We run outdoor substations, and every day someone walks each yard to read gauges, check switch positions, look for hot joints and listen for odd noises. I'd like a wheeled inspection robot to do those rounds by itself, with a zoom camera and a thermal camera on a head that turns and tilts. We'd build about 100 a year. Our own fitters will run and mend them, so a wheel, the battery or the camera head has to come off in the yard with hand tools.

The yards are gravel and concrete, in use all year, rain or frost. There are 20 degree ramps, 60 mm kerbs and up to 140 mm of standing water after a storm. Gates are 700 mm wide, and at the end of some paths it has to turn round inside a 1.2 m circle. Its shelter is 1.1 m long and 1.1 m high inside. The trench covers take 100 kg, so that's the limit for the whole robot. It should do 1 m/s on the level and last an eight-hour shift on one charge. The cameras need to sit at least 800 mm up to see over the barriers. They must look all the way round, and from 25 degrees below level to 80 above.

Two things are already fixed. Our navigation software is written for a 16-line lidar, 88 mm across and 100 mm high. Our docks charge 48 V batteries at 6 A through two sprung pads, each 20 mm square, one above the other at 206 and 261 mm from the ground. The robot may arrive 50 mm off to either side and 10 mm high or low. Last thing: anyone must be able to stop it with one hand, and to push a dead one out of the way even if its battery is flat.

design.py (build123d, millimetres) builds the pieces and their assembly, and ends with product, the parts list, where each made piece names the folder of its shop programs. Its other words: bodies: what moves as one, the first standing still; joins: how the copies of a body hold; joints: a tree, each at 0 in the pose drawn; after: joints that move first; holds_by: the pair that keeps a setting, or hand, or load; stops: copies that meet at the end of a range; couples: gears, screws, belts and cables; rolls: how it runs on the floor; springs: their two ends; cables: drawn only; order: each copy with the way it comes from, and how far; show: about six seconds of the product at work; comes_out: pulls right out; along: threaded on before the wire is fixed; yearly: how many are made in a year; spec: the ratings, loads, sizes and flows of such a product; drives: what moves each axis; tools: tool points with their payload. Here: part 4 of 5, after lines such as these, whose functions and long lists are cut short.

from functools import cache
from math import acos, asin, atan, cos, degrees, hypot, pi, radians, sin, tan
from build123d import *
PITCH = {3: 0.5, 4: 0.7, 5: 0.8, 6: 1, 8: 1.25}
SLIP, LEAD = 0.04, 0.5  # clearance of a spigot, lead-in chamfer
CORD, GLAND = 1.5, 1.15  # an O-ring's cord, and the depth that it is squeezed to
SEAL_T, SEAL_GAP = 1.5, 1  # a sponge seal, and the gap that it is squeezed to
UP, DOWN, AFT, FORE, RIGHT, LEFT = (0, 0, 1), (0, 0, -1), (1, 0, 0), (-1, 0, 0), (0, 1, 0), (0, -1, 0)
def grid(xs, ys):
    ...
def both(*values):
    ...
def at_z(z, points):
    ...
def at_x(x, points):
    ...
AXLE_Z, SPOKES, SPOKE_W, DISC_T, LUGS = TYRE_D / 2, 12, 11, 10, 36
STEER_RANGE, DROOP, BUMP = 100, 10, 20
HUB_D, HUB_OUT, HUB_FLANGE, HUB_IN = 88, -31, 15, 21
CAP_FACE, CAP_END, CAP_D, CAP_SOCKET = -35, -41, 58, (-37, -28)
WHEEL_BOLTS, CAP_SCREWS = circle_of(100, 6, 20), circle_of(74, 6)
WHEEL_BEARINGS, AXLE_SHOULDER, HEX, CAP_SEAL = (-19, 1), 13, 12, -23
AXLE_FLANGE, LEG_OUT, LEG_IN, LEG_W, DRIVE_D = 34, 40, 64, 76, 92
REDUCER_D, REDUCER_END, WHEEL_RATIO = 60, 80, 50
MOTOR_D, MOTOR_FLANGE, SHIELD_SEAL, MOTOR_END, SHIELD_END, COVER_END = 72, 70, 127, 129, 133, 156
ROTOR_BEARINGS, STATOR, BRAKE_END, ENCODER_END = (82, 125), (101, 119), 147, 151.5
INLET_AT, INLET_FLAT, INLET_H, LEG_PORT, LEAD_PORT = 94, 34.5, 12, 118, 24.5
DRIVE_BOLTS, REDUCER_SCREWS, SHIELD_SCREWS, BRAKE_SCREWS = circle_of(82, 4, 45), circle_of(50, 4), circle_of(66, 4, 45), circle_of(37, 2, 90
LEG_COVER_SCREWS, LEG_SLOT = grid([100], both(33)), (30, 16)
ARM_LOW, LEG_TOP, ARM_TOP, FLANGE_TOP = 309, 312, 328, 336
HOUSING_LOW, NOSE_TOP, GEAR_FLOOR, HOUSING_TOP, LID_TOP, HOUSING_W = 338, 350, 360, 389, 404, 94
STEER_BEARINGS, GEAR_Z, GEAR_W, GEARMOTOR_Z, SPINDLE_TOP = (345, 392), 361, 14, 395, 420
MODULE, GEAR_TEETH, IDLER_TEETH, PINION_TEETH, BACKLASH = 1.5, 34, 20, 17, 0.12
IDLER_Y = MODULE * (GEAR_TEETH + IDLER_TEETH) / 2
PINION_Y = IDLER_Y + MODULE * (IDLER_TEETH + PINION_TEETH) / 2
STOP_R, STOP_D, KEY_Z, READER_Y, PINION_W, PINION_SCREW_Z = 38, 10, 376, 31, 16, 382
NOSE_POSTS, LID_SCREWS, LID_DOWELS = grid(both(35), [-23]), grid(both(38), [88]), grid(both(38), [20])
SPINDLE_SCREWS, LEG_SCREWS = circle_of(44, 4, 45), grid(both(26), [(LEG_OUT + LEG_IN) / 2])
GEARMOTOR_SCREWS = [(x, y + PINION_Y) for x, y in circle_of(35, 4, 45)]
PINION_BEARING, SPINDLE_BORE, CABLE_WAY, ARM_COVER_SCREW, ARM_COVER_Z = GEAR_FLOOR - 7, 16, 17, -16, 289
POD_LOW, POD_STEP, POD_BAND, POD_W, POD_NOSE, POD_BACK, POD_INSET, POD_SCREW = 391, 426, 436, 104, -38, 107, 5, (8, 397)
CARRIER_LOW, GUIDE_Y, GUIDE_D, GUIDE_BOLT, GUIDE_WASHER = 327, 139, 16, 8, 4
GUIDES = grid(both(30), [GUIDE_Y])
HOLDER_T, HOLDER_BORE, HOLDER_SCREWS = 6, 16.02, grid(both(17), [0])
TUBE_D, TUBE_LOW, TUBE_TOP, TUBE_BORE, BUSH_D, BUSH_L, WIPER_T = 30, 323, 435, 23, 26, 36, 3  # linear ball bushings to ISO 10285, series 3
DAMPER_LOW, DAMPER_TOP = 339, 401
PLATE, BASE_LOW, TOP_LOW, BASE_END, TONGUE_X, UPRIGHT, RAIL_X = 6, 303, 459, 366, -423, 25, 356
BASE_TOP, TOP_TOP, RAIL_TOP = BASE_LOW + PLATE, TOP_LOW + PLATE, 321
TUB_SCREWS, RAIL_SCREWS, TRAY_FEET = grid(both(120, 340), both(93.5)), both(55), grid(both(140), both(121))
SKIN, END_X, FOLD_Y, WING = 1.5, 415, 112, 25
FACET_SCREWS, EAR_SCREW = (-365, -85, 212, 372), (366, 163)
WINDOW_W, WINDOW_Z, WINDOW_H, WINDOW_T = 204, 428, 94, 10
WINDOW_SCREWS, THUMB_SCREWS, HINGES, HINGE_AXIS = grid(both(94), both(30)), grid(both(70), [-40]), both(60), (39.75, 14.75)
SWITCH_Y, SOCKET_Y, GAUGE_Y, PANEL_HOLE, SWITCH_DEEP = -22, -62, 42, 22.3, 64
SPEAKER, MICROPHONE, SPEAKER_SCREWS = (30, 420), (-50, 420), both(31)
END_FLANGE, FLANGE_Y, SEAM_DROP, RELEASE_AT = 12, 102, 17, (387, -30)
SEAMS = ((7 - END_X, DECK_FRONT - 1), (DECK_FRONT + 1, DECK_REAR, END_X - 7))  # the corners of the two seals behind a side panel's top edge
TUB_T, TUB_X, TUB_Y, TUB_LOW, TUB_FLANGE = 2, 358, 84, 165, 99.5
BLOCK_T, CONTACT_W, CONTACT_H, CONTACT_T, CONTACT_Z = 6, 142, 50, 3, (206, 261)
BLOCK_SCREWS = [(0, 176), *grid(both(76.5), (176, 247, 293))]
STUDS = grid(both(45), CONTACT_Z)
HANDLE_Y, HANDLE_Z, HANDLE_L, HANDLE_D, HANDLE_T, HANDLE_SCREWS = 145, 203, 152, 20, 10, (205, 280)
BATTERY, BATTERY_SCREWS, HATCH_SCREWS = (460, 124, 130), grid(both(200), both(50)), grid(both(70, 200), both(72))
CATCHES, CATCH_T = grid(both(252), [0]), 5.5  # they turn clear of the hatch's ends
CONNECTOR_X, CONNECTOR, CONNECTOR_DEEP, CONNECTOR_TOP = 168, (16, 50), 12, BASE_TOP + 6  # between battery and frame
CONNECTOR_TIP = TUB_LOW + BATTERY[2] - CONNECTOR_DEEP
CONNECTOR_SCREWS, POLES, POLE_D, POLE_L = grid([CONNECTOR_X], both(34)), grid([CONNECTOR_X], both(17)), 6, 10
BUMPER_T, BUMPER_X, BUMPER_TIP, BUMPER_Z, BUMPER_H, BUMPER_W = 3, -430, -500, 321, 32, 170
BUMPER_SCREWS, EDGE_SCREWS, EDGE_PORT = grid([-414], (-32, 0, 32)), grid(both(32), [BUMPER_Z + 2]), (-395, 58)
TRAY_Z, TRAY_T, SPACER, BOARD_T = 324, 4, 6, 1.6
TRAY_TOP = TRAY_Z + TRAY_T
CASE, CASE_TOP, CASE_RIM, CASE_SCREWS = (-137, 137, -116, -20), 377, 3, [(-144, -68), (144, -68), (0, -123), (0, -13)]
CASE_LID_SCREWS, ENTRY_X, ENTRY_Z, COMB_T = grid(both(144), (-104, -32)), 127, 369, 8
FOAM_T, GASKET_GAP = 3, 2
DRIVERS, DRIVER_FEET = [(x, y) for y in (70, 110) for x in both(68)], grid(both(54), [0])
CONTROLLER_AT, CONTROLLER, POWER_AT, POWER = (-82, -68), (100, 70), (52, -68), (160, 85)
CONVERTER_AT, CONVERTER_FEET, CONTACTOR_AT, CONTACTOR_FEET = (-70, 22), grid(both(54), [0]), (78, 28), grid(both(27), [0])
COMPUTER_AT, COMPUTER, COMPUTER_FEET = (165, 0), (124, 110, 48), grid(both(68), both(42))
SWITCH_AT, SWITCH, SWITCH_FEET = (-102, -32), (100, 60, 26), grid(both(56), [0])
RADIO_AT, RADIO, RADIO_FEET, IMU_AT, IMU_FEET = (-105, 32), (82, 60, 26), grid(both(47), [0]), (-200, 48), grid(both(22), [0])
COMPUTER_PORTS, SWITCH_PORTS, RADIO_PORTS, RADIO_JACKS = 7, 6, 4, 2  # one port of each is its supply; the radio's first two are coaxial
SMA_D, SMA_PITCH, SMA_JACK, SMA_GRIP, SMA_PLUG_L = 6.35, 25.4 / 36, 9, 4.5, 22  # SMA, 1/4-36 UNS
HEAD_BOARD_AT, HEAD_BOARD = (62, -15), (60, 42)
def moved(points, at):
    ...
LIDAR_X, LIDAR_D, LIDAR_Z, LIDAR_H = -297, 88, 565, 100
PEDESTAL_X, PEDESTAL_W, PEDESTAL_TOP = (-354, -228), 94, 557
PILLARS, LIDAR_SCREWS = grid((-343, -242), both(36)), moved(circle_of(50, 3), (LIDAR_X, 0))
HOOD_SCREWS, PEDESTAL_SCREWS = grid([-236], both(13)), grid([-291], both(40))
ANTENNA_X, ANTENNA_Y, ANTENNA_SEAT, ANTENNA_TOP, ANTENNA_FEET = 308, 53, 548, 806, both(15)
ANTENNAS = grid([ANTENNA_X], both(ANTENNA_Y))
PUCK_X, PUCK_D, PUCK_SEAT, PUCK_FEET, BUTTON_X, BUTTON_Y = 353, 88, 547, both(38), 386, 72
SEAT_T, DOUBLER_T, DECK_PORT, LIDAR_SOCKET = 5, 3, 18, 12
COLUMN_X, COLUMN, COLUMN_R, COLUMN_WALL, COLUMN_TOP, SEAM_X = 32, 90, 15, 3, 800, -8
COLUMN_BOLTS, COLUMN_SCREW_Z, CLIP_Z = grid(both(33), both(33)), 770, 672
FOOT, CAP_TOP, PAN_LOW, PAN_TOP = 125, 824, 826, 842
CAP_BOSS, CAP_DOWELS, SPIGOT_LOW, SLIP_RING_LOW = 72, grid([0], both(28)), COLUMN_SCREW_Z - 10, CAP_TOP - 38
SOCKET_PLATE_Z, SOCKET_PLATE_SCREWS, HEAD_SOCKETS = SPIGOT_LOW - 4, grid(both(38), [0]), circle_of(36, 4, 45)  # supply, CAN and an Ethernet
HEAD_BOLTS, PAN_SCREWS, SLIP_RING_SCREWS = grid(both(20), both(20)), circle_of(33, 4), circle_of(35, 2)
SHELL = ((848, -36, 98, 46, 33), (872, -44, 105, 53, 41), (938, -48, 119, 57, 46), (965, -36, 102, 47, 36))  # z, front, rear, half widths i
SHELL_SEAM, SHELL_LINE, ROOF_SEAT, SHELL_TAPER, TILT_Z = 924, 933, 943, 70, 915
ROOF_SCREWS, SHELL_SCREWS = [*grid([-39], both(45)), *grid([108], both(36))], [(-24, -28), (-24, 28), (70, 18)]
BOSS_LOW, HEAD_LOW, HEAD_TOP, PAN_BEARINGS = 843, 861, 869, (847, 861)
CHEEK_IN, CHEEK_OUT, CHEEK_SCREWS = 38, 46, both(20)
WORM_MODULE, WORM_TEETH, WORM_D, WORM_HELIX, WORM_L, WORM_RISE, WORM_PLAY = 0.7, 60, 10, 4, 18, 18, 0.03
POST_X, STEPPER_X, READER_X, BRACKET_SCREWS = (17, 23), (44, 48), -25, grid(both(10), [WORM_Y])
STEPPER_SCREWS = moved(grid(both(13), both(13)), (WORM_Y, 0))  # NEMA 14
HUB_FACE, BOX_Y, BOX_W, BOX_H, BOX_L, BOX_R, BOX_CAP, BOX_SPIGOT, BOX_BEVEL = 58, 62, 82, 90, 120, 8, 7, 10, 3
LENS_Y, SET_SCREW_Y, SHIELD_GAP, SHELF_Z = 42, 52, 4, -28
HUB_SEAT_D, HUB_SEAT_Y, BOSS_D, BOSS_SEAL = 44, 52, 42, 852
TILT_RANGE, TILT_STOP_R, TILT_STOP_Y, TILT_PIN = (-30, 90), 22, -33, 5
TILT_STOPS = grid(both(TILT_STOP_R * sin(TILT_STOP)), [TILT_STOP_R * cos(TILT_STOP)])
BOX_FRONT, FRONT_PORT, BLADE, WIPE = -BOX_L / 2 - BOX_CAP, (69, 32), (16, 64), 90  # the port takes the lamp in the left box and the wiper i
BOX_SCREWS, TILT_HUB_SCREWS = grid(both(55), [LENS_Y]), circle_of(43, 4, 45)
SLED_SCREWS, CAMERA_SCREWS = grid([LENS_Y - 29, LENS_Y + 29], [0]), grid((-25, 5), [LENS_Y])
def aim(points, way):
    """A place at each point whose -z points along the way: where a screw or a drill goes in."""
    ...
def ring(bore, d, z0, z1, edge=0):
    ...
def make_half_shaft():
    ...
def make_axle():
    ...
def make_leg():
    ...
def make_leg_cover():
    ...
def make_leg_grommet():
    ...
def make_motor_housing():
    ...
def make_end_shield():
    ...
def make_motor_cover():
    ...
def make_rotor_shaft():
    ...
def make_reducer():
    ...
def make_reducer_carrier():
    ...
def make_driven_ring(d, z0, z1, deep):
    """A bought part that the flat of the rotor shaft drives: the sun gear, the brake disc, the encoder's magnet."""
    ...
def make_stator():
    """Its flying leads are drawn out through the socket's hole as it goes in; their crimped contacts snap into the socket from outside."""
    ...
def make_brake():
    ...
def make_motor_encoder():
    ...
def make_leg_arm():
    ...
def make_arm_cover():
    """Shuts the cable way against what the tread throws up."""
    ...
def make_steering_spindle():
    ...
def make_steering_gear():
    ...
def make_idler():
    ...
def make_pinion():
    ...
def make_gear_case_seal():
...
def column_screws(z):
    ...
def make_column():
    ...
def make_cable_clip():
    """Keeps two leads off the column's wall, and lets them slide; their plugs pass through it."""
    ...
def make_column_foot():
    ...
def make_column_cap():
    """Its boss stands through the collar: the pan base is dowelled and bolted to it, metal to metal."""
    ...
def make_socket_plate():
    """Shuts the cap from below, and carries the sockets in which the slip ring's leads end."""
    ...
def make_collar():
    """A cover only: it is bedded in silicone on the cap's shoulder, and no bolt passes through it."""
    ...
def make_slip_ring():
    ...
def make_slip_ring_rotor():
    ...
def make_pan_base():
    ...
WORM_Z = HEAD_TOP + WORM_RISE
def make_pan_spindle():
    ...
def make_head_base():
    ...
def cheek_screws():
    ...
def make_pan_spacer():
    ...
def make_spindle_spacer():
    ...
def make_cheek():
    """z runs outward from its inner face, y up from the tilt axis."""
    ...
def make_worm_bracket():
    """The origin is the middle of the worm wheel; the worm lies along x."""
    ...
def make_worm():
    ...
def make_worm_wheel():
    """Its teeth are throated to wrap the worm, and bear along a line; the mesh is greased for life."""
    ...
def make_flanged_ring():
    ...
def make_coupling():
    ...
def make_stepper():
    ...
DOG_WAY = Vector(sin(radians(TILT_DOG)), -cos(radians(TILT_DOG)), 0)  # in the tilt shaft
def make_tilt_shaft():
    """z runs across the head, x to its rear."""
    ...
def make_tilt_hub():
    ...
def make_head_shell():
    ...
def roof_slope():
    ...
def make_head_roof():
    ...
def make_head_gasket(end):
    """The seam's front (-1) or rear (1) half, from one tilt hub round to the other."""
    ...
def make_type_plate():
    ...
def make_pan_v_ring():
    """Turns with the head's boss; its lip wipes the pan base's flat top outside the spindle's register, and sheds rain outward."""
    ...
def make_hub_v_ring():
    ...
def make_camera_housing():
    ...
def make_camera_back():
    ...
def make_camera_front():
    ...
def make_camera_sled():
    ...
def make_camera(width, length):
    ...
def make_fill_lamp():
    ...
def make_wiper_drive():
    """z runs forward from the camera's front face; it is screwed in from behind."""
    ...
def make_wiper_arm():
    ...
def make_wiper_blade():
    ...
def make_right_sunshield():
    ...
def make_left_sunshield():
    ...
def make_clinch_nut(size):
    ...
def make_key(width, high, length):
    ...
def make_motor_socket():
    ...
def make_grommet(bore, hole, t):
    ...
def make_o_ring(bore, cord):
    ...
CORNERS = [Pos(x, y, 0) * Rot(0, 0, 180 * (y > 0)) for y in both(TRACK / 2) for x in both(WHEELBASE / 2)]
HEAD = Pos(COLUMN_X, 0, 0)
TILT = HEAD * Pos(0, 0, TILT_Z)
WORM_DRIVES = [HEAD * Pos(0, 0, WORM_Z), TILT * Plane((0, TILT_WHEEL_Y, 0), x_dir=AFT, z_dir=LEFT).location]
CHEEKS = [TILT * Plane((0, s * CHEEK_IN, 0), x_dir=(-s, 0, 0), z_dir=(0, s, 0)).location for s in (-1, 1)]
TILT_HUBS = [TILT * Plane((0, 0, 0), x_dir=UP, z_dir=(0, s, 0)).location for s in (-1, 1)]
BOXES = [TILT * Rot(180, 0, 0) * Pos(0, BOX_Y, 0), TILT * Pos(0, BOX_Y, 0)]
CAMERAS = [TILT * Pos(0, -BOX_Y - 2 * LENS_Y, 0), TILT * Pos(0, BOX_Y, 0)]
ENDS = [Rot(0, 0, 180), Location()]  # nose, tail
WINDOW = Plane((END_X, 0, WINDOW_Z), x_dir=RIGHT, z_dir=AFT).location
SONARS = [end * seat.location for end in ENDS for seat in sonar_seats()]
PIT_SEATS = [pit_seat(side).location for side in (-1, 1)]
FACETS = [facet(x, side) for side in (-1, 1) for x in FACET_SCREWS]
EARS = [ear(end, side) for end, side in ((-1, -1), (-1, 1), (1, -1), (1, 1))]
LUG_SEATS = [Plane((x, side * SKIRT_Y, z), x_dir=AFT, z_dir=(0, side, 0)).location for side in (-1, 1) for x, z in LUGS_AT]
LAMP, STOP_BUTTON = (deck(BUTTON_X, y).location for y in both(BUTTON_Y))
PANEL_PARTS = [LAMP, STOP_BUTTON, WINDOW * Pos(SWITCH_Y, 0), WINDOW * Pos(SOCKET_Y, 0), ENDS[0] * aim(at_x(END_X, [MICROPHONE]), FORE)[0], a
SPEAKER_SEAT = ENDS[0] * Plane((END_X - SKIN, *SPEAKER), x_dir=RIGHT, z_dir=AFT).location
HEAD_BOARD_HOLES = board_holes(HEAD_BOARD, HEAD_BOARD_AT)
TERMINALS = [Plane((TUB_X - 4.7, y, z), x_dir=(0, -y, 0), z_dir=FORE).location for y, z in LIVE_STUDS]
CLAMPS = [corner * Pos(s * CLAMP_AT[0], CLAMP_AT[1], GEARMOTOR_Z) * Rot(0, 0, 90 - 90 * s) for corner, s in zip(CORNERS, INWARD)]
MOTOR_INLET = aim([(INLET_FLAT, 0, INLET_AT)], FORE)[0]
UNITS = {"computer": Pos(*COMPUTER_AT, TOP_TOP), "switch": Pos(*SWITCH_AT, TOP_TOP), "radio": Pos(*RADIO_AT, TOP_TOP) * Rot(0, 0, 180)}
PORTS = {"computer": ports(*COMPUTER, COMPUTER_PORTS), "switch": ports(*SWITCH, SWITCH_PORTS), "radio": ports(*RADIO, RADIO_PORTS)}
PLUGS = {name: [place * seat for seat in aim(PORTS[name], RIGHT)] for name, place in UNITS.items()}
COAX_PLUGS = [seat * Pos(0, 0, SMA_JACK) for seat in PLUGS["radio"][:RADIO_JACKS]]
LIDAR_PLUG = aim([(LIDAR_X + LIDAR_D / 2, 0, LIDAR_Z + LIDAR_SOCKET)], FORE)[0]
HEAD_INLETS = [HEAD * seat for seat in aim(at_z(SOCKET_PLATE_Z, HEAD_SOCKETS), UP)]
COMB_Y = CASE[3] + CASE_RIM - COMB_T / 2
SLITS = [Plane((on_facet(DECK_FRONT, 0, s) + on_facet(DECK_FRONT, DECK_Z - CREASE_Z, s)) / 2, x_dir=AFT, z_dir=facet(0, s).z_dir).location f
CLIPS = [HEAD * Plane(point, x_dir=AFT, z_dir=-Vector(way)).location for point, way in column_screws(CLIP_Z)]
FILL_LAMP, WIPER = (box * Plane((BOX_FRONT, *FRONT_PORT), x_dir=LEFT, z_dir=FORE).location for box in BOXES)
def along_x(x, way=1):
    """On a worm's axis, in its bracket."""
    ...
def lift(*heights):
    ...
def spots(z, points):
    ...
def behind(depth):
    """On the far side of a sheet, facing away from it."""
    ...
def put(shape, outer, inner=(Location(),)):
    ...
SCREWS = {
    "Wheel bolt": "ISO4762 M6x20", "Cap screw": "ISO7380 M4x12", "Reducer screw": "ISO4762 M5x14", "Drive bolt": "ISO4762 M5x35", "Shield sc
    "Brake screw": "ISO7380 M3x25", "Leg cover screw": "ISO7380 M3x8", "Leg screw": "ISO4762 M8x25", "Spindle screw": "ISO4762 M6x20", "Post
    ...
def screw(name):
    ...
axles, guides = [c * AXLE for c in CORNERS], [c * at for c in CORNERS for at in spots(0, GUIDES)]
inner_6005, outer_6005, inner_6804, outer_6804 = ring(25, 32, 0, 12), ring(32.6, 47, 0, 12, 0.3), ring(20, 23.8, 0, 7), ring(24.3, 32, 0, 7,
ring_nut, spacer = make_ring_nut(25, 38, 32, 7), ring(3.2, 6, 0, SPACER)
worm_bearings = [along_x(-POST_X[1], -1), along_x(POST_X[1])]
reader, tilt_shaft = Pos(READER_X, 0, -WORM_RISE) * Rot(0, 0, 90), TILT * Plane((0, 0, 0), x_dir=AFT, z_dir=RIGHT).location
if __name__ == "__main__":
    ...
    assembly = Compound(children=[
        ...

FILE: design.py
        *put(make_o_ring(44, CORD), axles, lift(CAP_SEAL)),  # Cap O-ring
        *put(make_half_shaft(), axles),  # Half shaft
        *put(inner_6005, axles, lift(*WHEEL_BEARINGS)),  # Wheel bearing inner ring
        *put(outer_6005, axles, lift(*WHEEL_BEARINGS)),  # Wheel bearing outer ring
        *put(ring(30, 42.2, AXLE_SHOULDER + 1, HUB_IN, 0.3), axles),  # Hub seal
        *put(ring_nut, axles, [behind(-WHEEL_BEARINGS[0])]),  # Axle nut
        *put(screw("Wheel bolt"), axles, aim(at_z(-DISC_T / 2, WHEEL_BOLTS), UP)),  # Wheel bolt
        *put(screw("Cap screw"), axles, aim(at_z(CAP_FACE, CAP_SCREWS), UP)),  # Cap screw
        # legs and wheel drives
        *put(make_axle(), axles),  # Axle
        *put(make_leg(), axles),  # Leg
        *put(make_leg_cover(), axles),  # Leg cover
        *put(make_leg_grommet(), axles),  # Leg grommet
        *put(make_reducer(), axles),  # Reducer
        *put(make_reducer_carrier(), axles),  # Reducer carrier
        *put(make_driven_ring(15.9, 60, REDUCER_END - 1, 13.5), axles),  # Reducer sun
        *put(make_motor_housing(), axles),  # Motor housing
        *put(make_end_shield(), axles),  # End shield
        *put(make_motor_cover(), axles),  # Motor cover
        *put(make_rotor_shaft(), axles),  # Rotor shaft
        *put(make_stator(), axles),  # Stator
        *put(ring(14, 34, 100, 120), axles),  # Rotor
        *put(ring(8, 10.6, 0, 5), axles, lift(*ROTOR_BEARINGS)),  # Rotor bearing inner ring
        *put(ring(11, 16, 0, 5, 0.3), axles, lift(*ROTOR_BEARINGS)),  # Rotor bearing outer ring
        *put(make_brake(), axles),  # Brake
        *put(make_driven_ring(29, 135, 138, 3), axles),  # Brake disc
        *put(make_motor_encoder(), axles),  # Motor encoder
        *put(make_driven_ring(13, BRAKE_END + 0.5, ENCODER_END - 1, 3), axles),  # Encoder magnet
        *put(ring(12, 15.8, 5, 5.5), axles, lift(ROTOR_BEARINGS[1])),  # Wave washer
        *put(make_o_ring(56, CORD), axles, lift(SHIELD_END + GLAND / 2)),  # Motor O-ring
        *put(make_o_ring(58, 1), axles, lift(SHIELD_SEAL)),  # Shield O-ring
        *put(make_o_ring(61, CORD), axles, lift(LEG_OUT + GLAND / 2, LEG_IN - GLAND / 2)),  # Leg O-ring
        *put(ring(5.7, 9, -1, 0), axles, spots(AXLE_FLANGE, REDUCER_SCREWS)),  # Bonded seal
        *put(make_motor_socket(), axles, [MOTOR_INLET]),  # Motor socket
        *put(make_plug(), axles, [MOTOR_INLET * Pos(0, 0, INLET_H)]),  # Motor plug
        *put(ring(4, 4.5 - SLIP, ROTOR_BEARINGS[1], SHIELD_END), axles, [Pos(LEAD_PORT, 0)]),  # Lead sleeve
        *put(screw("Reducer screw"), axles, aim(at_z(AXLE_FLANGE - 1, REDUCER_SCREWS), UP)),  # Reducer screw
        *put(screw("Drive bolt"), axles, spots(MOTOR_FLANGE, DRIVE_BOLTS)),  # Drive bolt
        *put(screw("Shield screw"), axles, spots(SHIELD_END + 3, SHIELD_SCREWS)),  # Shield screw
        *put(screw("Brake screw"), axles, spots(ENCODER_END, BRAKE_SCREWS)),  # Brake screw
        *put(screw("Leg cover screw"), axles, spots(LEG_IN + SKIN, LEG_COVER_SCREWS)),  # Leg cover screw
        # steering
        *put(make_leg_arm(), CORNERS),  # Leg arm
        *put(make_arm_cover(), CORNERS),  # Arm cover
        *put(screw("Arm cover screw"), CORNERS, aim([(0, ARM_COVER_SCREW, ARM_LOW - SKIN)], UP) + aim([(0, LEG_OUT - SKIN, ARM_COVER_Z)], RIGHT)),  # Arm cover screw
        *put(make_steering_spindle(), CORNERS),  # Steering spindle
        *put(make_steering_gear(), CORNERS, [Rot(0, 0, 90)]),  # Steering gear
        *put(make_idler(), CORNERS, [Pos(0, IDLER_Y) * Rot(0, 0, 90 + 180 / IDLER_TEETH)]),  # Idler
        *put(make_pinion(), CORNERS, [Pos(0, PINION_Y) * Rot(0, 0, -90)]),  # Pinion
        *put(make_steering_housing(), CORNERS),  # Steering housing
        *put(make_steering_lid(), CORNERS),  # Steering lid
        *put(make_nose_post(), CORNERS, spots(NOSE_TOP, NOSE_POSTS)),  # Nose post
        *put(make_pod_cover(), CORNERS),  # Pod cover
        *put(make_steering_gearmotor(), CORNERS, [Pos(0, PINION_Y)]),  # Steering gearmotor
        *put(make_gearmotor_shaft(), CORNERS, [Pos(0, PINION_Y) * Rot(0, 0, -90)]),  # Gearmotor shaft
        *put(inner_6005, CORNERS, lift(*STEER_BEARINGS)),  # Steering bearing inner ring
        *put(outer_6005, CORNERS, lift(*STEER_BEARINGS)),  # Steering bearing outer ring
        *put(ring(42, 46.8, STEER_BEARINGS[1] - 1, STEER_BEARINGS[1]), CORNERS),  # Steering wave washer
        *put(ring(17, 21.2, 0, 7), CORNERS, [Pos(0, PINION_Y, PINION_BEARING)]),  # Pinion bearing inner ring
        *put(ring(21.7, 30, 0, 7, 0.3), CORNERS, [Pos(0, PINION_Y, PINION_BEARING)]),  # Pinion bearing outer ring
        *put(make_gear_case_seal(), CORNERS),  # Gear case seal
        *put(ring(30, 47.2, HOUSING_LOW - 0.5, STEER_BEARINGS[0] - 0.5, 0.3), CORNERS),  # Steering seal
        *put(ring_nut, CORNERS, lift(LID_TOP)),  # Spindle nut
        *put(make_key(5, 5, 20), CORNERS, [Plane((0, 9.5, KEY_Z), x_dir=UP, z_dir=RIGHT).location]),  # Steering key
        *put(make_rod(10, 0, 50), CORNERS, [Pos(0, IDLER_Y, GEAR_FLOOR - 11)]),  # Idler pin
        *put(ring(10.05, 14.04, GEAR_Z + 1, GEAR_Z + 26, 0.3), CORNERS, [Pos(0, IDLER_Y)]),  # Idler bush
        *put(make_rod(STOP_D, 0, 24, 1), CORNERS, [Pos(0, STOP_R, ARM_TOP - 9)]),  # Stop pin
        *put(make_rod(4, 0, 16, 0.4), CORNERS, spots(HOUSING_TOP - 8, LID_DOWELS)),  # Lid dowel
        *put(ring(20, 47, 412, 419), CORNERS),  # Steering encoder ring
        *put(ring(6, SPINDLE_BORE + 2, SPINDLE_TOP - 14, SPINDLE_TOP - 2, LEAD), CORNERS),  # Cable bush
        *put(make_cable_clamp(), CLAMPS),  # Cable clamp
        *put(screw("Clamp screw"), CLAMPS, lift(1)),  # Clamp screw
        *put(screw("Pinion screw"), CORNERS, aim([(0, PINION_Y + 9.99, PINION_SCREW_Z)], LEFT)),  # Pinion screw
        *put(make_read_head(15, 6.5), CORNERS, [Pos(0, READER_Y, LID_TOP)]),  # Steering read head
        *put(screw("Leg screw"), CORNERS, spots(ARM_TOP - 9, LEG_SCREWS)),  # Leg screw
        *put(screw("Spindle screw"), CORNERS, aim(at_z(ARM_LOW + 8, SPINDLE_SCREWS), UP)),  # Spindle screw
        *put(screw("Post screw"), CORNERS, spots(LID_TOP, NOSE_POSTS)),  # Post screw
        *put(screw("Lid screw"), CORNERS, spots(GEARMOTOR_Z, LID_SCREWS)),  # Lid screw
        *put(screw("Gearmotor screw"), CORNERS, aim(at_z(HOUSING_TOP, GEARMOTOR_SCREWS), UP)),  # Gearmotor screw
        *put(screw("Steering reader screw"), CORNERS, [Pos(0, READER_Y, LID_TOP + 15)]),  # Steering reader screw
        *put(screw("Pod screw"), CORNERS, [aim([(s * (POD_W / 2 - 0.06), *POD_SCREW)], (-s, 0, 0))[0] for s in (-1, 1)]),  # Pod screw
        # suspension
        *put(make_guide_post(), CORNERS, spots(BASE_TOP, GUIDES)),  # Guide post
        *put(make_post_holder(), guides, lift(TOP_TOP)),  # Post holder
        *put(screw("Holder screw"), guides, spots(TOP_TOP + HOLDER_T, HOLDER_SCREWS)),  # Holder screw
        *put(make_guide_tube(), guides),  # Guide tube
        *put(make_spring(), CORNERS, spots(HOUSING_TOP, GUIDES)),  # Spring
        *put(ring(GUIDE_D + SLIP, BUSH_D - 0.02, 0, BUSH_L, 0.3), guides, lift(TUBE_LOW + WIPER_T, TUBE_TOP - WIPER_T - BUSH_L)),  # Guide bush
        *put(ring(GUIDE_D - 0.2, BUSH_D + 0.2, 0, WIPER_T, 0.3), guides, lift(TUBE_LOW, TUBE_TOP - WIPER_T)),  # Post wiper
        *put(make_rebound_buffer(), CORNERS, [Pos(0, GUIDE_Y)]),  # Rebound buffer
        *put(screw("Buffer screw"), CORNERS, aim([(0, GUIDE_Y, BASE_LOW)], UP)),  # Buffer screw
        *put(make_damper(), CORNERS, [Pos(0, GUIDE_Y)]),  # Damper
        *put(make_damper_rod(), CORNERS, [Pos(0, GUIDE_Y)]),  # Damper rod
        *put(ring(7.7, 18, DAMPER_TOP + BUMP, TOP_LOW, 1), CORNERS, [Pos(0, GUIDE_Y)]),  # Bump stop
        *put(screw("Damper screw"), CORNERS, aim([(0, GUIDE_Y, CARRIER_LOW + 6)], UP)),  # Damper screw
        *put(screw("Rod screw"), CORNERS, [Pos(0, GUIDE_Y, TOP_TOP)]),  # Rod screw
        *put(ring(8.4, 16, 0, GUIDE_WASHER), guides, lift(BASE_LOW - GUIDE_WASHER)),  # Guide washer
        *put(screw("Guide bolt"), guides, [behind(GUIDE_WASHER - BASE_LOW)]),  # Guide bolt
        # electronics
        Location() * make_tray(),  # Tray-1
        *put(make_tray_mount(), spots(BASE_TOP, TRAY_FEET)),  # Tray mount
        *put(make_unit(96, 36, 72, tuple(DRIVER_FEET), fins=4), spots(TRAY_TOP, DRIVERS)),  # Servo driver
        Pos(*CONVERTER_AT, TRAY_TOP) * make_unit(96, 54, 32, tuple(CONVERTER_FEET), fins=6),  # Converter-1
        Pos(*CONTACTOR_AT, TRAY_TOP) * make_unit(42, 42, 52, tuple(CONTACTOR_FEET)),  # Contactor-1
        Pos(*CONTROLLER_AT, TRAY_TOP + SPACER) * make_controller_board(),  # Controller board-1
        Pos(*POWER_AT, TRAY_TOP + SPACER) * make_power_board(),  # Power board-1
        Location() * make_board_case(),  # Board case-1
        *put(make_case_gasket(), lift(TRAY_TOP + GASKET_GAP - FOAM_T, CASE_TOP + GASKET_GAP - FOAM_T)),  # Case gasket
        *[Plane((0, COMB_Y, ENTRY_Z), x_dir=AFT, z_dir=way).location * make_lead_membrane() for way in (LEFT, RIGHT)],  # Lead membrane
        Location() * make_case_lid(),  # Case lid-1
        *put(ring(4, 5, -8, 0), spots(CASE_TOP + GASKET_GAP, CASE_LID_SCREWS)),  # Case insert
        *put(make_thumb_screw(), spots(CASE_TOP + GASKET_GAP + SKIN, CASE_LID_SCREWS)),  # Case thumb screw
        *put(screw("Case screw"), spots(TRAY_TOP + GASKET_GAP + 4, CASE_SCREWS)),  # Case screw
        UNITS["computer"] * make_unit(*COMPUTER, tuple(COMPUTER_FEET), fins=11, sockets=COMPUTER_PORTS),  # Computer-1
        UNITS["switch"] * make_unit(*SWITCH, tuple(SWITCH_FEET), sockets=SWITCH_PORTS),  # Ethernet switch-1
        UNITS["radio"] * make_unit(*RADIO, tuple(RADIO_FEET), fins=6, sockets=RADIO_PORTS, jacks=RADIO_JACKS),  # Radio-1
        *put(make_plug(), PLUGS["computer"] + PLUGS["switch"] + PLUGS["radio"][RADIO_JACKS:]),  # Plug
        *put(make_coax_plug(), COAX_PLUGS),  # Coax plug
        Pos(*IMU_AT, TOP_TOP) * make_unit(32, 32, 16, tuple(IMU_FEET)),  # Inertial unit-1
        *put(spacer, spots(TRAY_TOP, tray_board_holes())),  # Board spacer
        *put(screw("Board screw"), spots(TRAY_TOP + SPACER + BOARD_T, tray_board_holes())),  # Board screw
        *put(screw("Tray unit screw"), spots(TRAY_TOP + 3, tray_unit_feet())),  # Tray unit screw
        *put(screw("Tray screw"), spots(TRAY_TOP, TRAY_FEET)),  # Tray screw
        *put(screw("Mount screw"), aim(at_z(BASE_LOW, TRAY_FEET), UP)),  # Mount screw
        *put(screw("Unit screw"), spots(TOP_TOP + 3, unit_feet())),  # Unit screw
        # tub
        Location() * make_tub(),  # Tub-1
        Location() * make_battery(),  # Battery-1
        Location() * make_battery_hatch(),  # Battery hatch-1
        Location() * make_battery_connector(),  # Battery connector-1
        *put(make_rod(POLE_D, CONNECTOR_TIP - POLE_L, CONNECTOR_TOP, 1), spots(0, POLES)),  # Connector pin
        *put(screw("Connector screw"), aim(at_z(BASE_LOW - 3, CONNECTOR_SCREWS), UP)),  # Connector screw
        *put(make_clinch_nut(4), spots(TUB_LOW + TUB_T, HATCH_SCREWS + CATCHES)),  # Hatch nut
        *put(screw("Hatch screw"), aim(at_z(TUB_LOW - TUB_T, HATCH_SCREWS), UP)),  # Hatch screw
        *put(make_hatch_catch(), [Pos(x, y, TUB_LOW) * Rot(0, 0, 180 * (x > 0)) for x, y in CATCHES]),  # Hatch catch
        *put(screw("Catch screw"), aim(at_z(TUB_LOW - CATCH_T, CATCHES), UP)),  # Catch screw
        Location() * make_contact_block(),  # Contact block-1
        *[Plane((TUB_X + BLOCK_T - 1.5, 0, z), x_dir=RIGHT, z_dir=AFT).location * make_contact_plate() for z in CONTACT_Z],  # Contact plate
        *put(make_rod(5, 0, 16, 0.1), aim(at_x(TUB_X + BLOCK_T - 1.5 + CONTACT_T, STUDS), AFT)),  # Contact stud
        *put(make_nut(5, 8, 4.7), aim(at_x(TUB_X, STUDS), AFT)),  # Contact nut
        *put(make_ring_terminal(), TERMINALS),  # Ring terminal
        *put(make_nut(5, 8, 2.5), TERMINALS, lift(0.8)),  # Terminal nut
        *put(make_clinch_nut(3), aim(at_x(TUB_X - TUB_T, BLOCK_SCREWS), AFT)),  # Block nut
        *put(screw("Block screw"), aim(at_x(TUB_X + BLOCK_T, BLOCK_SCREWS), FORE)),  # Block screw
        *put(make_handle_arm(), ENDS, [Plane.YZ.offset(x).location for x in (-HANDLE_L / 2 - HANDLE_T, HANDLE_L / 2)]),  # Handle arm
        *put(make_handle_bar(), ENDS, aim([(-HANDLE_L / 2, HANDLE_Y, HANDLE_Z)], FORE)),  # Handle bar
        *put(screw("Bar screw"), ENDS, [aim([(s * (HANDLE_L / 2 + HANDLE_T), HANDLE_Y, HANDLE_Z)], (-s, 0, 0))[0] for s in (-1, 1)]),  # Bar screw
        *put(screw("Handle screw"), ENDS, aim(handle_screws(1, TUB_Y - TUB_T), RIGHT)),  # Handle screw
        *put(screw("Battery screw"), aim(at_z(TUB_LOW - TUB_T, BATTERY_SCREWS), UP)),  # Battery screw
        *put(screw("Tub screw"), aim(at_z(BASE_LOW - TUB_T, TUB_SCREWS), UP)),  # Tub screw
        Location() * make_bumper_bracket(),  # Bumper bracket-1
        Location() * make_safety_edge(),  # Safety edge-1
        *put(screw("Bumper screw"), aim(at_z(BASE_LOW - BUMPER_T, BUMPER_SCREWS), UP)),  # Bumper screw
        *put(screw("Edge screw"), aim(at_x(BUMPER_X + BUMPER_T, EDGE_SCREWS), FORE)),  # Edge screw
        *put(make_sonar(), PIT_SEATS, lift(-BUMPER_T)),  # Pit sensor
        # covers
        Location() * make_deck(),  # Deck-1
        Location() * make_left_panel(),  # Left panel-1
        Location() * make_right_panel(),  # Right panel-1
        ENDS[0] * make_nose_panel(),  # Nose panel-1
        ENDS[1] * make_tail_panel(),  # Tail panel-1
        Pos(*EDGE_PORT, RAIL_TOP) * make_grommet(4, 8, SKIN),  # Nose grommet-1
        *put(make_sonar(), SONARS, lift(-SKIN)),  # Ultrasonic sensor

        *put(make_sensor_sleeve(), SONARS + PIT_SEATS),  # Sensor sleeve
        *[seam(FACET_SCREWS[0], side).location * make_seam_seal(*SEAMS[0]) for side in (-1, 1)],  # Front seam seal
        *[seam(FACET_SCREWS[1], side).location * make_seam_seal(*SEAMS[1]) for side in (-1, 1)],  # Rear seam seal
        *put(make_end_seal(), [deck(x).location for x in both(END_X - END_FLANGE + 4.5)], lift(-SKIN - SEAL_GAP)),  # End seal
        *put(make_slit_filler(), SLITS),  # Slit filler
        *put(ring(5.3, 10, 0, SEAL_GAP), [p.location for p in FACETS], lift(-SKIN - SEAL_GAP)),  # Facet spacer
        *put(make_clinch_nut(4), [p.location for p in FACETS], [behind(2 * SKIN + SEAL_GAP + 0.01)]),  # Facet nut
        *put(screw("Facet screw"), [p.location for p in FACETS]),  # Facet screw
        *put(make_clinch_nut(4), [p.location for p in EARS], [behind(2 * SKIN + 0.01)]),  # Ear nut
        *put(screw("Ear screw"), [p.location for p in EARS]),  # Ear screw
        *put(screw("Skirt screw"), LUG_SEATS),  # Skirt screw
        *put(screw("Rail screw"), spots(RAIL_TOP + SKIN, grid(both(RAIL_X), RAIL_SCREWS))),  # Rail screw
        WINDOW * make_window_frame(),  # Window frame-1
        WINDOW * make_window_lid(),  # Window lid-1
        *put(make_thumb_screw(), [WINDOW], spots(WINDOW_T + 5, THUMB_SCREWS)),  # Thumb screw
        *put(screw("Window screw"), [WINDOW], aim(at_z(-SKIN, WINDOW_SCREWS), UP)),  # Window screw
        WINDOW * Pos(GAUGE_Y, 0) * make_gauge(),  # Battery gauge-1
        PANEL_PARTS[2] * make_main_switch(),  # Main switch-1
        PANEL_PARTS[2] * make_switch_block(),  # Switch block-1
        PANEL_PARTS[3] * make_panel_body(28, 9, 24),  # Service socket-1
        PANEL_PARTS[4] * make_panel_body(28, 4, 24),  # Microphone-1
        PANEL_PARTS[5] * make_release_socket(),  # Release socket-1
        PANEL_PARTS[5] * Pos(0, 0, 4) * make_run_plug(),  # Run plug-1
        SPEAKER_SEAT * make_speaker(),  # Speaker-1
        *put(screw("Speaker screw"), [SPEAKER_SEAT], spots(SKIN, grid(SPEAKER_SCREWS, [0]))),  # Speaker screw
        # on the deck
        LAMP * make_panel_body(45, 12, 26),  # Lamp base-1
        LAMP * make_dome(47, 12, 31, 22),  # Lamp dome-1
        STOP_BUTTON * make_panel_body(28, 14, 38),  # Stop button-1
        STOP_BUTTON * make_stop_head(),  # Stop button head-1
        *put(make_nut(22, 26, 4), PANEL_PARTS, [behind(SKIN)]),  # Panel nut
        *[Pos(0, y) * make_antenna_base() for y in both(ANTENNA_Y)],  # Antenna base
        *put(make_antenna_socket(), spots(ANTENNA_SEAT, ANTENNAS)),  # Antenna socket
        *put(make_rod(20, ANTENNA_SEAT + 14, ANTENNA_TOP, 1.5), spots(0, ANTENNAS)),  # Antenna
        Location() * make_puck_drum(),  # Puck drum-1
        Pos(PUCK_X, 0, PUCK_SEAT) * make_puck(),  # Puck-1
        *put(make_nut(16, 19, 3), spots(ANTENNA_SEAT, ANTENNAS) + [Pos(PUCK_X, 0, PUCK_SEAT)], [behind(SEAT_T)]),  # Socket nut
        *put(screw("Deck screw"), [p.location for p in deck_screws()], [behind(SKIN)]),  # Deck screw
        deck(ANTENNA_X).location * Pos(0, 0, -SKIN) * make_deck_doubler(),  # Deck doubler-1
        *put(screw("Antenna screw"), [p.location for p in antenna_screws()], [behind(SKIN + DOUBLER_T)]),  # Antenna screw
        Location() * make_lidar_pedestal(),  # Lidar pedestal-1
        Location() * make_lidar_plate(),  # Lidar plate-1
        Location() * make_lidar_hood(),  # Lidar hood-1
        *put(make_lidar_pillar(), spots(TOP_TOP, PILLARS)),  # Lidar pillar
        Pos(LIDAR_X, 0, LIDAR_Z) * make_lidar_base(),  # Lidar base-1
        Pos(LIDAR_X, 0, LIDAR_Z) * make_rod(LIDAR_D - 1, 23, LIDAR_H - 10),  # Lidar window-1
        Pos(LIDAR_X, 0, LIDAR_Z) * make_rod(LIDAR_D, LIDAR_H - 10, LIDAR_H),  # Lidar top-1
        LIDAR_PLUG * make_plug(),  # Lidar plug-1
        *put(screw("Lidar screw"), aim(at_z(PEDESTAL_TOP, LIDAR_SCREWS), UP)),  # Lidar screw
        *put(screw("Hood screw"), aim(at_z(PEDESTAL_TOP, HOOD_SCREWS), UP)),  # Hood screw
        *put(screw("Plate screw"), spots(LIDAR_Z, PILLARS)),  # Plate screw
        *put(screw("Pillar screw"), aim(at_z(TOP_LOW, PILLARS), UP)),  # Pillar screw
        # column
        HEAD * make_column(),  # Column-1
        HEAD * make_column_foot(),  # Column foot-1
        HEAD * make_column_cap(),  # Column cap-1
        *put(make_rod(5, 0, 16), [HEAD], spots(PAN_LOW - 10, CAP_DOWELS)),  # Cap dowel
        HEAD * make_collar(),  # Collar-1
        HEAD * make_socket_plate(),  # Socket plate-1
        *put(screw("Socket plate screw"), [HEAD], aim(at_z(SOCKET_PLATE_Z, SOCKET_PLATE_SCREWS), UP)),  # Socket plate screw
        *put(make_motor_socket(), HEAD_INLETS),  # Head socket
        *put(make_plug(), HEAD_INLETS, lift(INLET_H)),  # Head plug
        HEAD * make_slip_ring(),  # Slip ring-1
        HEAD * make_slip_ring_rotor(),  # Slip ring rotor-1
        *put(make_cable_clip(), CLIPS, lift(-COLUMN_WALL)),  # Cable clip
        *put(screw("Clip screw"), CLIPS),  # Clip screw
        *put(screw("Column screw"), [HEAD * aim([p], way)[0] for p, way in column_screws(COLUMN_SCREW_Z)]),  # Column screw
        *put(screw("Column bolt"), [HEAD], aim(at_z(TOP_LOW, COLUMN_BOLTS), UP)),  # Column bolt
        *put(screw("Head bolt"), [HEAD], aim(at_z(CAP_TOP - 10, HEAD_BOLTS), UP)),  # Head bolt
        *put(screw("Slip ring screw"), [HEAD], aim(at_z(CAP_TOP - 12.5, SLIP_RING_SCREWS), UP)),  # Slip ring screw
        # pan
        HEAD * make_pan_base(),  # Pan base-1
        HEAD * make_pan_spindle(),  # Pan spindle-1
        HEAD * make_head_base(),  # Head base-1
        HEAD * Pos(0, 0, PAN_BEARINGS[0] + 7) * make_pan_spacer(),  # Pan spacer-1
        HEAD * Pos(0, 0, PAN_BEARINGS[0] + 7) * make_spindle_spacer(),  # Spindle spacer-1
        HEAD * make_pan_v_ring(),  # V-ring-1
        HEAD * Pos(0, 0, WORM_Z + 4) * make_nut(20, 24, 5),  # Pan nut-1
        *put(inner_6804, [HEAD * p for p in lift(*PAN_BEARINGS)] + [c * Pos(0, 0, 1) for c in CHEEKS]),  # Head bearing inner ring
        *put(outer_6804, [HEAD * p for p in lift(*PAN_BEARINGS)] + [c * Pos(0, 0, 1) for c in CHEEKS]),  # Head bearing outer ring
        *put(screw("Pan screw"), [HEAD], aim(at_z(PAN_LOW + 4, PAN_SCREWS), UP)),  # Pan screw
        *put(make_cheek(), CHEEKS),  # Cheek
        *put(screw("Cheek screw"), [HEAD], aim(at_z(HEAD_LOW, cheek_screws()), UP)),  # Cheek screw
        HEAD * Pos(*HEAD_BOARD_AT, HEAD_TOP + SPACER) * make_head_board(),  # Head board-1
        *put(spacer, [HEAD], spots(HEAD_TOP, HEAD_BOARD_HOLES)),  # Head board spacer
        *put(screw("Head board screw"), [HEAD], spots(HEAD_TOP + SPACER + BOARD_T, HEAD_BOARD_HOLES)),  # Head board screw
        HEAD * make_head_shell(),  # Head shell-1
        HEAD * make_head_roof(),  # Head roof-1
        *put(screw("Shell screw"), [HEAD], aim(at_z(SHELL[0][0] + 4, SHELL_SCREWS), UP)),  # Shell screw
        HEAD * make_head_gasket(-1),  # Front head gasket-1
        HEAD * make_head_gasket(1),  # Rear head gasket-1
        HEAD * Pos(0, 0, BOSS_SEAL) * make_o_ring(BOSS_D, 2),  # Boss O-ring-1
        HEAD * roof_slope().location * make_type_plate(),  # Type plate-1
        *put(ring(3, 4, -6, 0), [HEAD], spots(SHELL_SEAM, ROOF_SCREWS)),  # Roof insert
        *put(ring(3.6, 7.5, 0, 1), [HEAD], spots(ROOF_SEAT, ROOF_SCREWS)),  # Roof seal
        *put(screw("Roof screw"), [HEAD], spots(ROOF_SEAT + 1, ROOF_SCREWS)),  # Roof screw
        # the two worm drives
        *put(make_worm_bracket(), WORM_DRIVES),  # Worm bracket
        *put(make_worm(), WORM_DRIVES, [along_x(0)]),  # Worm
        *put(make_worm_wheel(), WORM_DRIVES, [Rot(0, 0, 90)]),  # Worm wheel
        *put(make_key(4, 4, 14), WORM_DRIVES, [Plane((0, 7.5, -7), x_dir=UP, z_dir=RIGHT).location]),  # Worm wheel key
        *put(ring(20.1, 23.5, -WORM_RISE - 1, -WORM_RISE), WORM_DRIVES),  # Worm wheel shim
        *put(ring(26, 31, 1 - WORM_RISE, 6 - WORM_RISE), WORM_DRIVES),  # Head encoder ring
        *put(make_read_head(7, 8.5), WORM_DRIVES, [reader]),  # Head read head
        *put(screw("Head reader screw"), WORM_DRIVES, [reader * Pos(0, 0, 7)]),  # Head reader screw
        *put(make_flanged_ring(), WORM_DRIVES, worm_bearings),  # Worm bearing outer ring
        *put(ring(6, 8.4, -4, 1), WORM_DRIVES, worm_bearings),  # Worm bearing inner ring
        *put(ring(6.1, 8.2, 1, 1.5), WORM_DRIVES, worm_bearings[:1]),  # Worm shim
        *put(make_nut(6, 10, 3), WORM_DRIVES, [along_x(-POST_X[1] - 1.5, -1)]),  # Worm nut
        *put(make_coupling(), WORM_DRIVES, [along_x(POST_X[1] + 1)]),  # Coupling
        *put(make_stepper(), WORM_DRIVES, [along_x(STEPPER_X[1])]),  # Stepper
        *put(make_rod(5, -15, 17.9, 0.3), WORM_DRIVES, [along_x(STEPPER_X[1])]),  # Stepper shaft
        *put(screw("Stepper screw"), WORM_DRIVES, aim(at_x(STEPPER_X[0], STEPPER_SCREWS), AFT)),  # Stepper screw
        *put(screw("Bracket screw"), WORM_DRIVES, aim(at_z(-WORM_RISE - 8, BRACKET_SCREWS), UP)),  # Bracket screw
        # tilt and cameras
        tilt_shaft * make_tilt_shaft(),  # Tilt shaft-1
        tilt_shaft * Plane(DOG_WAY * 6 + (0, 0, TILT_STOP_Y), z_dir=DOG_WAY).location * make_rod(TILT_PIN, 0, 20),  # Tilt dog-1
        *put(make_rod(TILT_PIN, 0, 16), CHEEKS[:1], spots(CHEEK_OUT - CHEEK_IN - 16, TILT_STOPS)),  # Tilt stop pin
        *put(make_tilt_hub(), TILT_HUBS),  # Tilt hub
        *put(ring(9, 12 - SLIP, HUB_FACE, BOX_Y + 4), TILT_HUBS),  # Hub bush
        *put(make_hub_v_ring(), TILT_HUBS),  # Hub V-ring
        *put(screw("Set screw"), TILT_HUBS, aim([(15, 0, SET_SCREW_Y)], FORE)),  # Set screw
        *put(screw("Tilt hub screw"), TILT_HUBS, aim(at_z(HUB_FACE, TILT_HUB_SCREWS), UP)),  # Tilt hub screw
        *put(make_camera_housing(), BOXES),  # Camera housing
        *put(make_camera_front(), BOXES),  # Camera front
        *put(make_camera_back(), BOXES),  # Camera back
        *put(make_camera_sled(), CAMERAS),  # Camera sled
        CAMERAS[0] * make_camera(42, 56),  # Thermal imager-1
        CAMERAS[1] * make_camera(50, 82),  # Zoom camera-1
        CAMERAS[0] * aim([(BOX_FRONT + 3, LENS_Y, 0)], AFT)[0] * make_rod(55.8, 0, 3, 0.2),  # Germanium window-1
        CAMERAS[1] * aim([(BOX_FRONT + 3, LENS_Y, 0)], AFT)[0] * make_rod(55.8, 0, 3, 0.2),  # Glass window-1
        FILL_LAMP * make_fill_lamp(),  # Fill lamp-1
        WIPER * make_wiper_drive(),  # Wiper drive-1
        WIPER * make_rod(4, -11.9, 7, 0.3),  # Wiper shaft-1
        WIPER * make_wiper_arm(),  # Wiper arm-1
        WIPER * make_wiper_blade(),  # Wiper blade-1
        TILT * Pos(0, -BOX_Y) * make_left_sunshield(),  # Left sunshield-1
        TILT * Pos(0, BOX_Y) * make_right_sunshield(),  # Right sunshield-1
        *put(ring(3.2, 8, 0, SHIELD_GAP), CAMERAS, spots(BOX_H / 2, BOX_SCREWS)),  # Sunshield spacer
        *put(screw("Sunshield screw"), CAMERAS, spots(BOX_H / 2 + SHIELD_GAP + SKIN, BOX_SCREWS)),  # Sunshield screw
        *put(screw("Box screw"), CAMERAS, aim(at_z(-BOX_H / 2, BOX_SCREWS), UP)),  # Box screw
        *put(screw("Sled screw"), CAMERAS, aim(at_x(BOX_SPIGOT - BOX_L / 2 + TUB_T, SLED_SCREWS), FORE)),  # Sled screw
        *put(screw("Camera screw"), CAMERAS, aim(at_z(SHELF_Z - TUB_T, CAMERA_SCREWS), UP)),  # Camera screw
    ])


# ---------------------------------------------------------------- parts list
BLACK, DARK, SILVER, WHITE = "#17181b paint", "#34373d paint", "#b4bac4 paint", "#eceef2 paint"
AL, SHEET, ANODISED, STEEL, NYLON, FOAM = "aluminium 6061-T6", "aluminium 5052-H32", "#1b1c1f anodised aluminium", "alloy steel 42CrMo4", "PA12", "foam"


def made(material, finish=None, *threads):
    return {"material": material, "finish": finish or material.replace("alloy ", "").split()[0], **({"threads": list(threads)} if threads else {})}


def bought(name, finish=None, grams=None, threads=None, material=None):
    return {key: value for key, value in dict(bought=name, finish=finish, grams=grams, threads=threads, material=material).items() if value}


def thread(male, d, pitch, z0, z1):
    return {"male": male, "d": d, "pitch": pitch, "from": [0, 0, z0], "to": [0, 0, z1]}


def tapped(points, way, size, depth, pitch=None):
    return [{"male": False, "d": size, "pitch": pitch or PITCH[size], "from": list(p), "to": list(Vector(p) + Vector(way) * depth)} for p in points]


def screws(**counts):
    return [(name.replace("_", " "), count, bought(SCREWS[name.replace("_", " ")], "stainless steel")) for name, count in counts.items()]


REDUCER = f"two-stage planetary reducer 60 mm, {WHEEL_RATIO}:1, 40 Nm peak, hexagon output"
MOTOR = "frameless brushless motor 60 x 18, 48 V 150 W, 0.38 Nm rated at 3800 rpm, 0.9 Nm peak"
BRAKE, MOTOR_ENCODER = "spring-applied brake 44 mm, 48 V 6 W, 0.6 Nm", "magnetic motor encoder 5 V, 14 bit"
GEARMOTOR = "servo gearmotor 42 mm, 48 V 80 W, planetary 45:1, 8 Nm rated, 16 Nm peak, with encoder"
RING_ENCODER, SMALL_ENCODER = "absolute magnetic ring encoder 47 x 20, 5 V", "absolute magnetic ring encoder 31 x 26, 3.3 V"
DAMPER, STEPPER, F686 = "oil damper 16 mm, 35 mm stroke", "stepper motor NEMA 14, 24 V 1 A, 0.18 Nm", "flanged ball bearing F686-2RS, 6 x 13 x 5"
LIDAR, SLIP_RING, WINDOW_UNIT = "16-line lidar 88 x 100, 12 V 10 W", "capsule slip ring 22 mm, 18 ways of 2 A, with two 100 Mbit Ethernet channels", "hinged switch window IP67, 204 x 94"
SIGNAL_LAMP, STOP, ANTENNA = "dome signal lamp 22 mm, 12 V 1 W, green", "emergency stop button 22 mm, two break contacts, 48 V", "glass-fibre rod antenna 5 GHz with 50 ohm N bulkhead for coaxial cable"
PANEL_THREAD, SONAR_THREAD = [thread(True, 22, 1.5, 0, -12)], [thread(True, 18, 1, 0, 14)]
WIPER_DRIVE = "sealed reversible wiper motor with gearhead, analogue angle output and knurled shaft, M12 x 1, 96 degrees of travel, 24 V 1.5 W, 0.15 Nm rated, 0.3 Nm peak"
WIPER_ARM = "sprung wiper arm 64 with its rubber, for a 4 mm shaft"
PLUG = bought("keyed M12 plug IP68, moulded on its lead", "black plastic", 12, [thread(True, 12, 1, 0, -7)])
SOCKET_THREADS = [thread(True, 12, 1.5, 0, -4), thread(False, 12, 1, INLET_H, INLET_H - 8)]
BLIND_MATE = "floating blind-mate plug, keyed and sealed, 2 x 60 A 60 V and four signals"
THUMB_SCREW = bought("thumb screw M4 x 11", "black plastic", 4, [thread(True, 4, 0.7, 0, -11)])
RING_NUT = bought("bearing locknut KM5, M25 x 1.5", "steel", 25, [thread(False, 25, 1.5, 0, 7)])

# Name, copies, and how it is made or bought. These stand once in each corner, by the body that carries them.
CORNER_PARTS = {
    "frame": [
        ("Guide post", 2, made("hardened shaft steel", "chrome")), ("Post holder", 2, made(AL)), ("Spring", 2, made("spring steel", "blackened steel")), ("Guide washer", 2, bought("thick washer 8.4 x 16 x 4", "stainless steel", 4.6)),
        ("Rebound buffer", 1, bought("rubber buffer 20 x 8, M5 inside", "black rubber", 6, tapped([(0, 0, BASE_TOP)], UP, 5, 5), "rubber NR")),
        ("Damper rod", 1, bought(DAMPER, "chrome", 30, tapped([(0, 0, TOP_LOW)], DOWN, 5, 9))),
        ("Bump stop", 1, bought("polyurethane bump stop 8 x 18 x 38, 90 Shore A", "black rubber", material="polyurethane rubber")), *screws(Rod_screw=1, Guide_bolt=2, Holder_screw=4, Buffer_screw=1)],
    "housing": [
        ("Steering housing", 1, made(AL, ANODISED)), ("Steering lid", 1, made(AL, ANODISED)), ("Nose post", 2, made(AL)), ("Pod cover", 1, made("ASA", "#5d626a plastic")),
        ("Steering gearmotor", 1, bought(GEARMOTOR, "black paint", 590, tapped(at_z(GEARMOTOR_Z, moved(GEARMOTOR_SCREWS, (0, -PINION_Y))), UP, 4, 9))),
        ("Steering bearing outer ring", 2, bought("BEARING 6005", grams=52)), ("Steering seal", 1, bought("shaft seal 30 x 47 x 7", "black rubber", 12, material="rubber NBR")),
        ("Idler pin", 1, bought("ISO2338 10x50")), ("Lid dowel", 2, bought("ISO2338 4x16")), ("Steering read head", 1, bought(RING_ENCODER, "black plastic", 6)),
        ("Pinion bearing outer ring", 1, bought("BEARING 6903")), ("Steering wave washer", 1, bought("wave washer for a 47 mm bearing, 42 x 46.8, 2.5 free", "steel", 1.5)),
        ("Gear case seal", 1, bought("O-ring 100 x 1.5, laid to its groove", "black rubber", 0.7, material="rubber NBR")), ("Cable clamp", 1, bought("P-clip for a 6 mm cable, M4", "black plastic", 1, material="PA6")),
        ("Guide tube", 2, made(AL, ANODISED)), ("Guide bush", 4, bought("self-aligning linear ball bushing 16 x 26 x 36, corrosion-resistant, 2400 N static", "stainless steel", 30)),
        ("Post wiper", 4, bought("cased wiper seal 16 x 26 x 3 for a linear bushing", "black rubber", 2, material="rubber NBR")), ("Damper", 1, bought(DAMPER, "steel", 50, tapped([(0, 0, DAMPER_LOW)], UP, 5, 9))),
        *screws(Post_screw=2, Lid_screw=2, Gearmotor_screw=4, Steering_reader_screw=1, Pod_screw=2, Damper_screw=1, Clamp_screw=1)],
    "leg": [
        ("Leg", 1, made(AL, ANODISED)), ("Leg arm", 1, made(AL, ANODISED)), ("Leg cover", 1, made(SHEET, BLACK)), ("Arm cover", 1, made(SHEET, BLACK)), ("Axle", 1, made(STEEL, "blackened steel")),
        ("Steering spindle", 1, made(STEEL, "blackened steel")), ("Steering gear", 1, made(STEEL)), ("Motor housing", 1, made(AL, ANODISED)),
        ("End shield", 1, made(AL, ANODISED)), ("Motor cover", 1, made(AL, ANODISED)),
        ("Reducer", 1, bought(REDUCER, "steel", 430, tapped(at_z(LEG_OUT, REDUCER_SCREWS), UP, 5, 9))), ("Stator", 1, bought(MOTOR, "copper", 240)),
        ("Brake", 1, bought(BRAKE, "zinc steel", 120)), ("Motor encoder", 1, bought(MOTOR_ENCODER, "green plastic", 10)),
        ("Wheel bearing inner ring", 2, bought("BEARING 6005", grams=28)), ("Steering bearing inner ring", 2, bought("BEARING 6005", grams=28)),
        ("Rotor bearing outer ring", 2, bought("BEARING 688")), ("Axle nut", 1, RING_NUT), ("Spindle nut", 1, RING_NUT), ("Steering key", 1, bought("parallel key DIN 6885 A 5 x 5 x 20", "steel", 4)),
        ("Stop pin", 1, bought("ISO2338 10x24")), ("Steering encoder ring", 1, bought(RING_ENCODER, "steel", 35)), ("Motor O-ring", 1, bought("ORING 56x1.5", material="rubber NBR")),
        ("Shield O-ring", 1, bought("ORING 58x1", material="rubber NBR")), ("Leg O-ring", 2, bought("ORING 61x1.5", material="rubber NBR")), ("Axle spacer", 1, made("steel C45")),
        ("Bonded seal", 4, bought("bonded sealing washer M5, 5.7 x 9 x 1", "zinc steel", 0.3)), ("Wave washer", 1, bought("wave washer for a 16 mm bearing, 12 x 15.8, 1.1 free", "steel", 0.1)),
        ("Motor socket", 1, bought("keyed M12 hybrid panel socket IP68, 63 V 12 A and signals, crimp contacts", "nickel", 10, SOCKET_THREADS)),
        ("Motor plug", 1, PLUG), ("Lead sleeve", 1, bought("insulating sleeve 4 x 0.25, 8 long", "white plastic", material="PA6")),
        ("Cable bush", 1, bought("slit cable seal 6 x 18 x 12, for a 16 mm bore", "black rubber", material="rubber EPDM")),
        ("Leg grommet", 1, bought("slit oval grommet 30 x 16 x 1.5", "black rubber", material="rubber EPDM")),
        *screws(Reducer_screw=4, Drive_bolt=4, Shield_screw=4, Brake_screw=2, Leg_cover_screw=2, Leg_screw=2, Spindle_screw=4, Arm_cover_screw=2)],
    "wheel": [
        ("Wheel", 1, made("aluminium A356", BLACK)), ("Tyre", 1, made("rubber NR", "black rubber")), ("Hub", 1, made(AL, ANODISED)), ("Hub cap", 1, made("aluminium 7075-T6", BLACK)),
        ("Hub spacer", 1, made(AL)), ("Half shaft", 1, made(STEEL)), ("Wheel bearing outer ring", 2, bought("BEARING 6005", grams=52)),
        ("Hub seal", 1, bought("double-lip shaft seal 30 x 42 x 7", "black rubber", 9, material="rubber NBR")), ("Reducer carrier", 1, bought(REDUCER, "steel", 90)),
        ("Cap O-ring", 1, bought("ORING 44x1.5", material="rubber NBR")), *screws(Wheel_bolt=6, Cap_screw=6)],
    "rotor": [
        ("Rotor shaft", 1, made(STEEL)), ("Rotor", 1, bought(MOTOR, "steel", 90)), ("Reducer sun", 1, bought(REDUCER, "steel", 20)), ("Brake disc", 1, bought(BRAKE, "brown plastic", 8)),
        ("Encoder magnet", 1, bought(MOTOR_ENCODER, "steel", 2)), ("Rotor bearing inner ring", 2, bought("BEARING 688"))],
    "idler": [("Idler", 1, made(STEEL)), ("Idler bush", 1, bought("sintered bronze bush 10 x 14 x 25", "bronze", 13, material="sintered bronze"))],
    "pinion": [("Pinion", 1, made(STEEL)), ("Gearmotor shaft", 1, bought(GEARMOTOR, "steel", 30)), ("Pinion bearing inner ring", 1, bought("BEARING 6903")), *screws(Pinion_screw=1)]}

FIXED_PARTS = [
    ("Base plate", 1, made(AL, BLACK)), ("Top plate", 1, made(AL, BLACK)), ("Upright", 8, made(AL, BLACK)), ("Cover lug", 6, made(AL, BLACK)), ("End rail", 2, made(AL, BLACK)),
    ("Tray", 1, made(SHEET)), ("Controller board", 1, made("FR4", "green plastic")), ("Power board", 1, made("FR4", "green plastic")),
    ("Board case", 1, made(NYLON, "grey plastic")), ("Case lid", 1, made(SHEET)), ("Case gasket", 2, made(FOAM, "black rubber")), ("Lead membrane", 2, made(FOAM, "black rubber")),
    ("Case insert", 4, bought("INSERT M4x8")), ("Case thumb screw", 4, THUMB_SCREW), ("Plug", COMPUTER_PORTS + SWITCH_PORTS + RADIO_PORTS - RADIO_JACKS, PLUG),
    ("Coax plug", RADIO_JACKS, bought("SMA plug, 50 ohm, 6 GHz, crimped on its 5 mm low-loss coaxial lead", "brass", 4, [thread(False, SMA_D, SMA_PITCH, -SMA_GRIP, 0)])),
    ("Tray mount", 4, bought("rubber mount 16 x 15, M5 both ends", "black rubber", 8, tapped([(0, 0, 0)], UP, 5, 6.5) + tapped([(0, 0, 15)], DOWN, 5, 6.5))),
    ("Servo driver", 4, bought("sealed two-axis servo driver, 48 V, 12 A peak an axis, CAN, safe torque off, brake terminals", "black paint", 300)),
    ("Converter", 1, bought("potted DC converter 48 V to 24 V 5 A and 12 V 8 A", "aluminium", 330)), ("Contactor", 1, bought("sealed DC contactor 48 V 60 A, coil 48 V 3 W", "black plastic", 170)),
    ("Computer", 1, bought("fanless computer IP65, 12 V 25 W", "dark grey paint", 850, tapped(PORTS["computer"], RIGHT, 12, 8, 1))),
    ("Ethernet switch", 1, bought("five-port Ethernet switch IP65, 12 V 3 W", "blue paint", 190, tapped(PORTS["switch"], RIGHT, 12, 8, 1))),
    ("Radio", 1, bought("5 GHz radio IP65, 12 V 6 W, with two 50 ohm SMA jacks", "aluminium", 170, tapped(PORTS["radio"][RADIO_JACKS:], RIGHT, 12, 8, 1)
                        + [{**jack, "male": True} for jack in tapped(PORTS["radio"][:RADIO_JACKS], LEFT, SMA_D, SMA_JACK, SMA_PITCH)])),
    ("Inertial unit", 1, bought("inertial unit 5 V 0.5 W", "orange paint", 30)),
    ("Nose grommet", 1, bought("grommet 4 x 8 x 1.5", "black rubber", material="rubber EPDM")), ("Board spacer", 10, bought("spacer 3.2 x 6 x 6", "white plastic", material="PA6")),
    ("Tub", 1, made(SHEET, BLACK)), ("Contact block", 1, made("acetal (POM)", "black plastic")), ("Contact plate", 2, made("copper", "#b8917f copper")),
    ("Handle arm", 4, made(AL, BLACK)), ("Handle bar", 2, made(AL)), ("Bumper bracket", 1, made(SHEET, BLACK)),
    ("Battery", 1, bought("sealed lithium iron phosphate battery 48 V 25 Ah with protection board, fuse, thermistor, 150 W heater that the charger feeds below 5 degrees, and blind-mate socket", "blue paint", 10500, tapped(at_z(TUB_LOW, BATTERY_SCREWS), UP, 6, 12))),
    ("Battery connector", 1, bought(BLIND_MATE, "black plastic", 25)), ("Connector pin", 2, bought(BLIND_MATE, "brass", 10, material="brass")),
    ("Battery hatch", 1, made(SHEET, BLACK)), ("Hatch nut", 10, bought("CLINCH M4")), ("Hatch catch", 2, made(AL, BLACK)),
    ("Contact stud", 4, bought("STUD M5x16", "#b8917f copper")), ("Contact nut", 4, bought("ISO4032 M5", "stainless steel")), ("Block nut", 7, bought("CLINCH M3")),
    ("Block screw", 7, bought("nylon button head screw M3 x 10", "white plastic", 0.1, [thread(True, 3, 0.5, 0, -10)], "PA6")),  # no bare chassis metal lies beside the live contacts
    ("Ring terminal", 2, bought("crimp ring terminal M5, 2.5 mm2", "nickel", 1.5, material="copper")), ("Terminal nut", 2, bought("ISO4035 M5", "stainless steel")),
    ("Safety edge", 1, bought("foam safety bumper with break contact, 48 V, on its rail, 170 long, 70 deep", "black rubber", 130, tapped(at_x(BUMPER_X, EDGE_SCREWS), FORE, 4, 8))),
    ("Pit sensor", 2, bought("laser distance sensor M18 x 1, 12 V 0.2 W, 2 m, 100 Hz", "black plastic", 25, SONAR_THREAD)),
    ("Deck", 1, made(SHEET, SILVER)), ("Left panel", 1, made(SHEET, DARK)), ("Right panel", 1, made(SHEET, DARK)), ("Nose panel", 1, made(SHEET, SILVER)), ("Tail panel", 1, made(SHEET, SILVER)),
    ("Sensor sleeve", 10, made(AL)), ("Ultrasonic sensor", 8, bought("ultrasonic sensor M18 x 1, 12 V 0.2 W", "black plastic", 25, SONAR_THREAD)),
    ("Facet nut", 8, bought("CLINCH M4")), ("Ear nut", 4, bought("CLINCH M4")), ("Facet spacer", 8, bought("ISO7089 M5", "stainless steel")),
    ("Front seam seal", 2, made(FOAM, "black rubber")), ("Rear seam seal", 2, made(FOAM, "black rubber")), ("End seal", 2, made(FOAM, "black rubber")),
    ("Slit filler", 2, bought("paintable polyurethane seam sealer", DARK, 0.2, material="polyurethane rubber")),
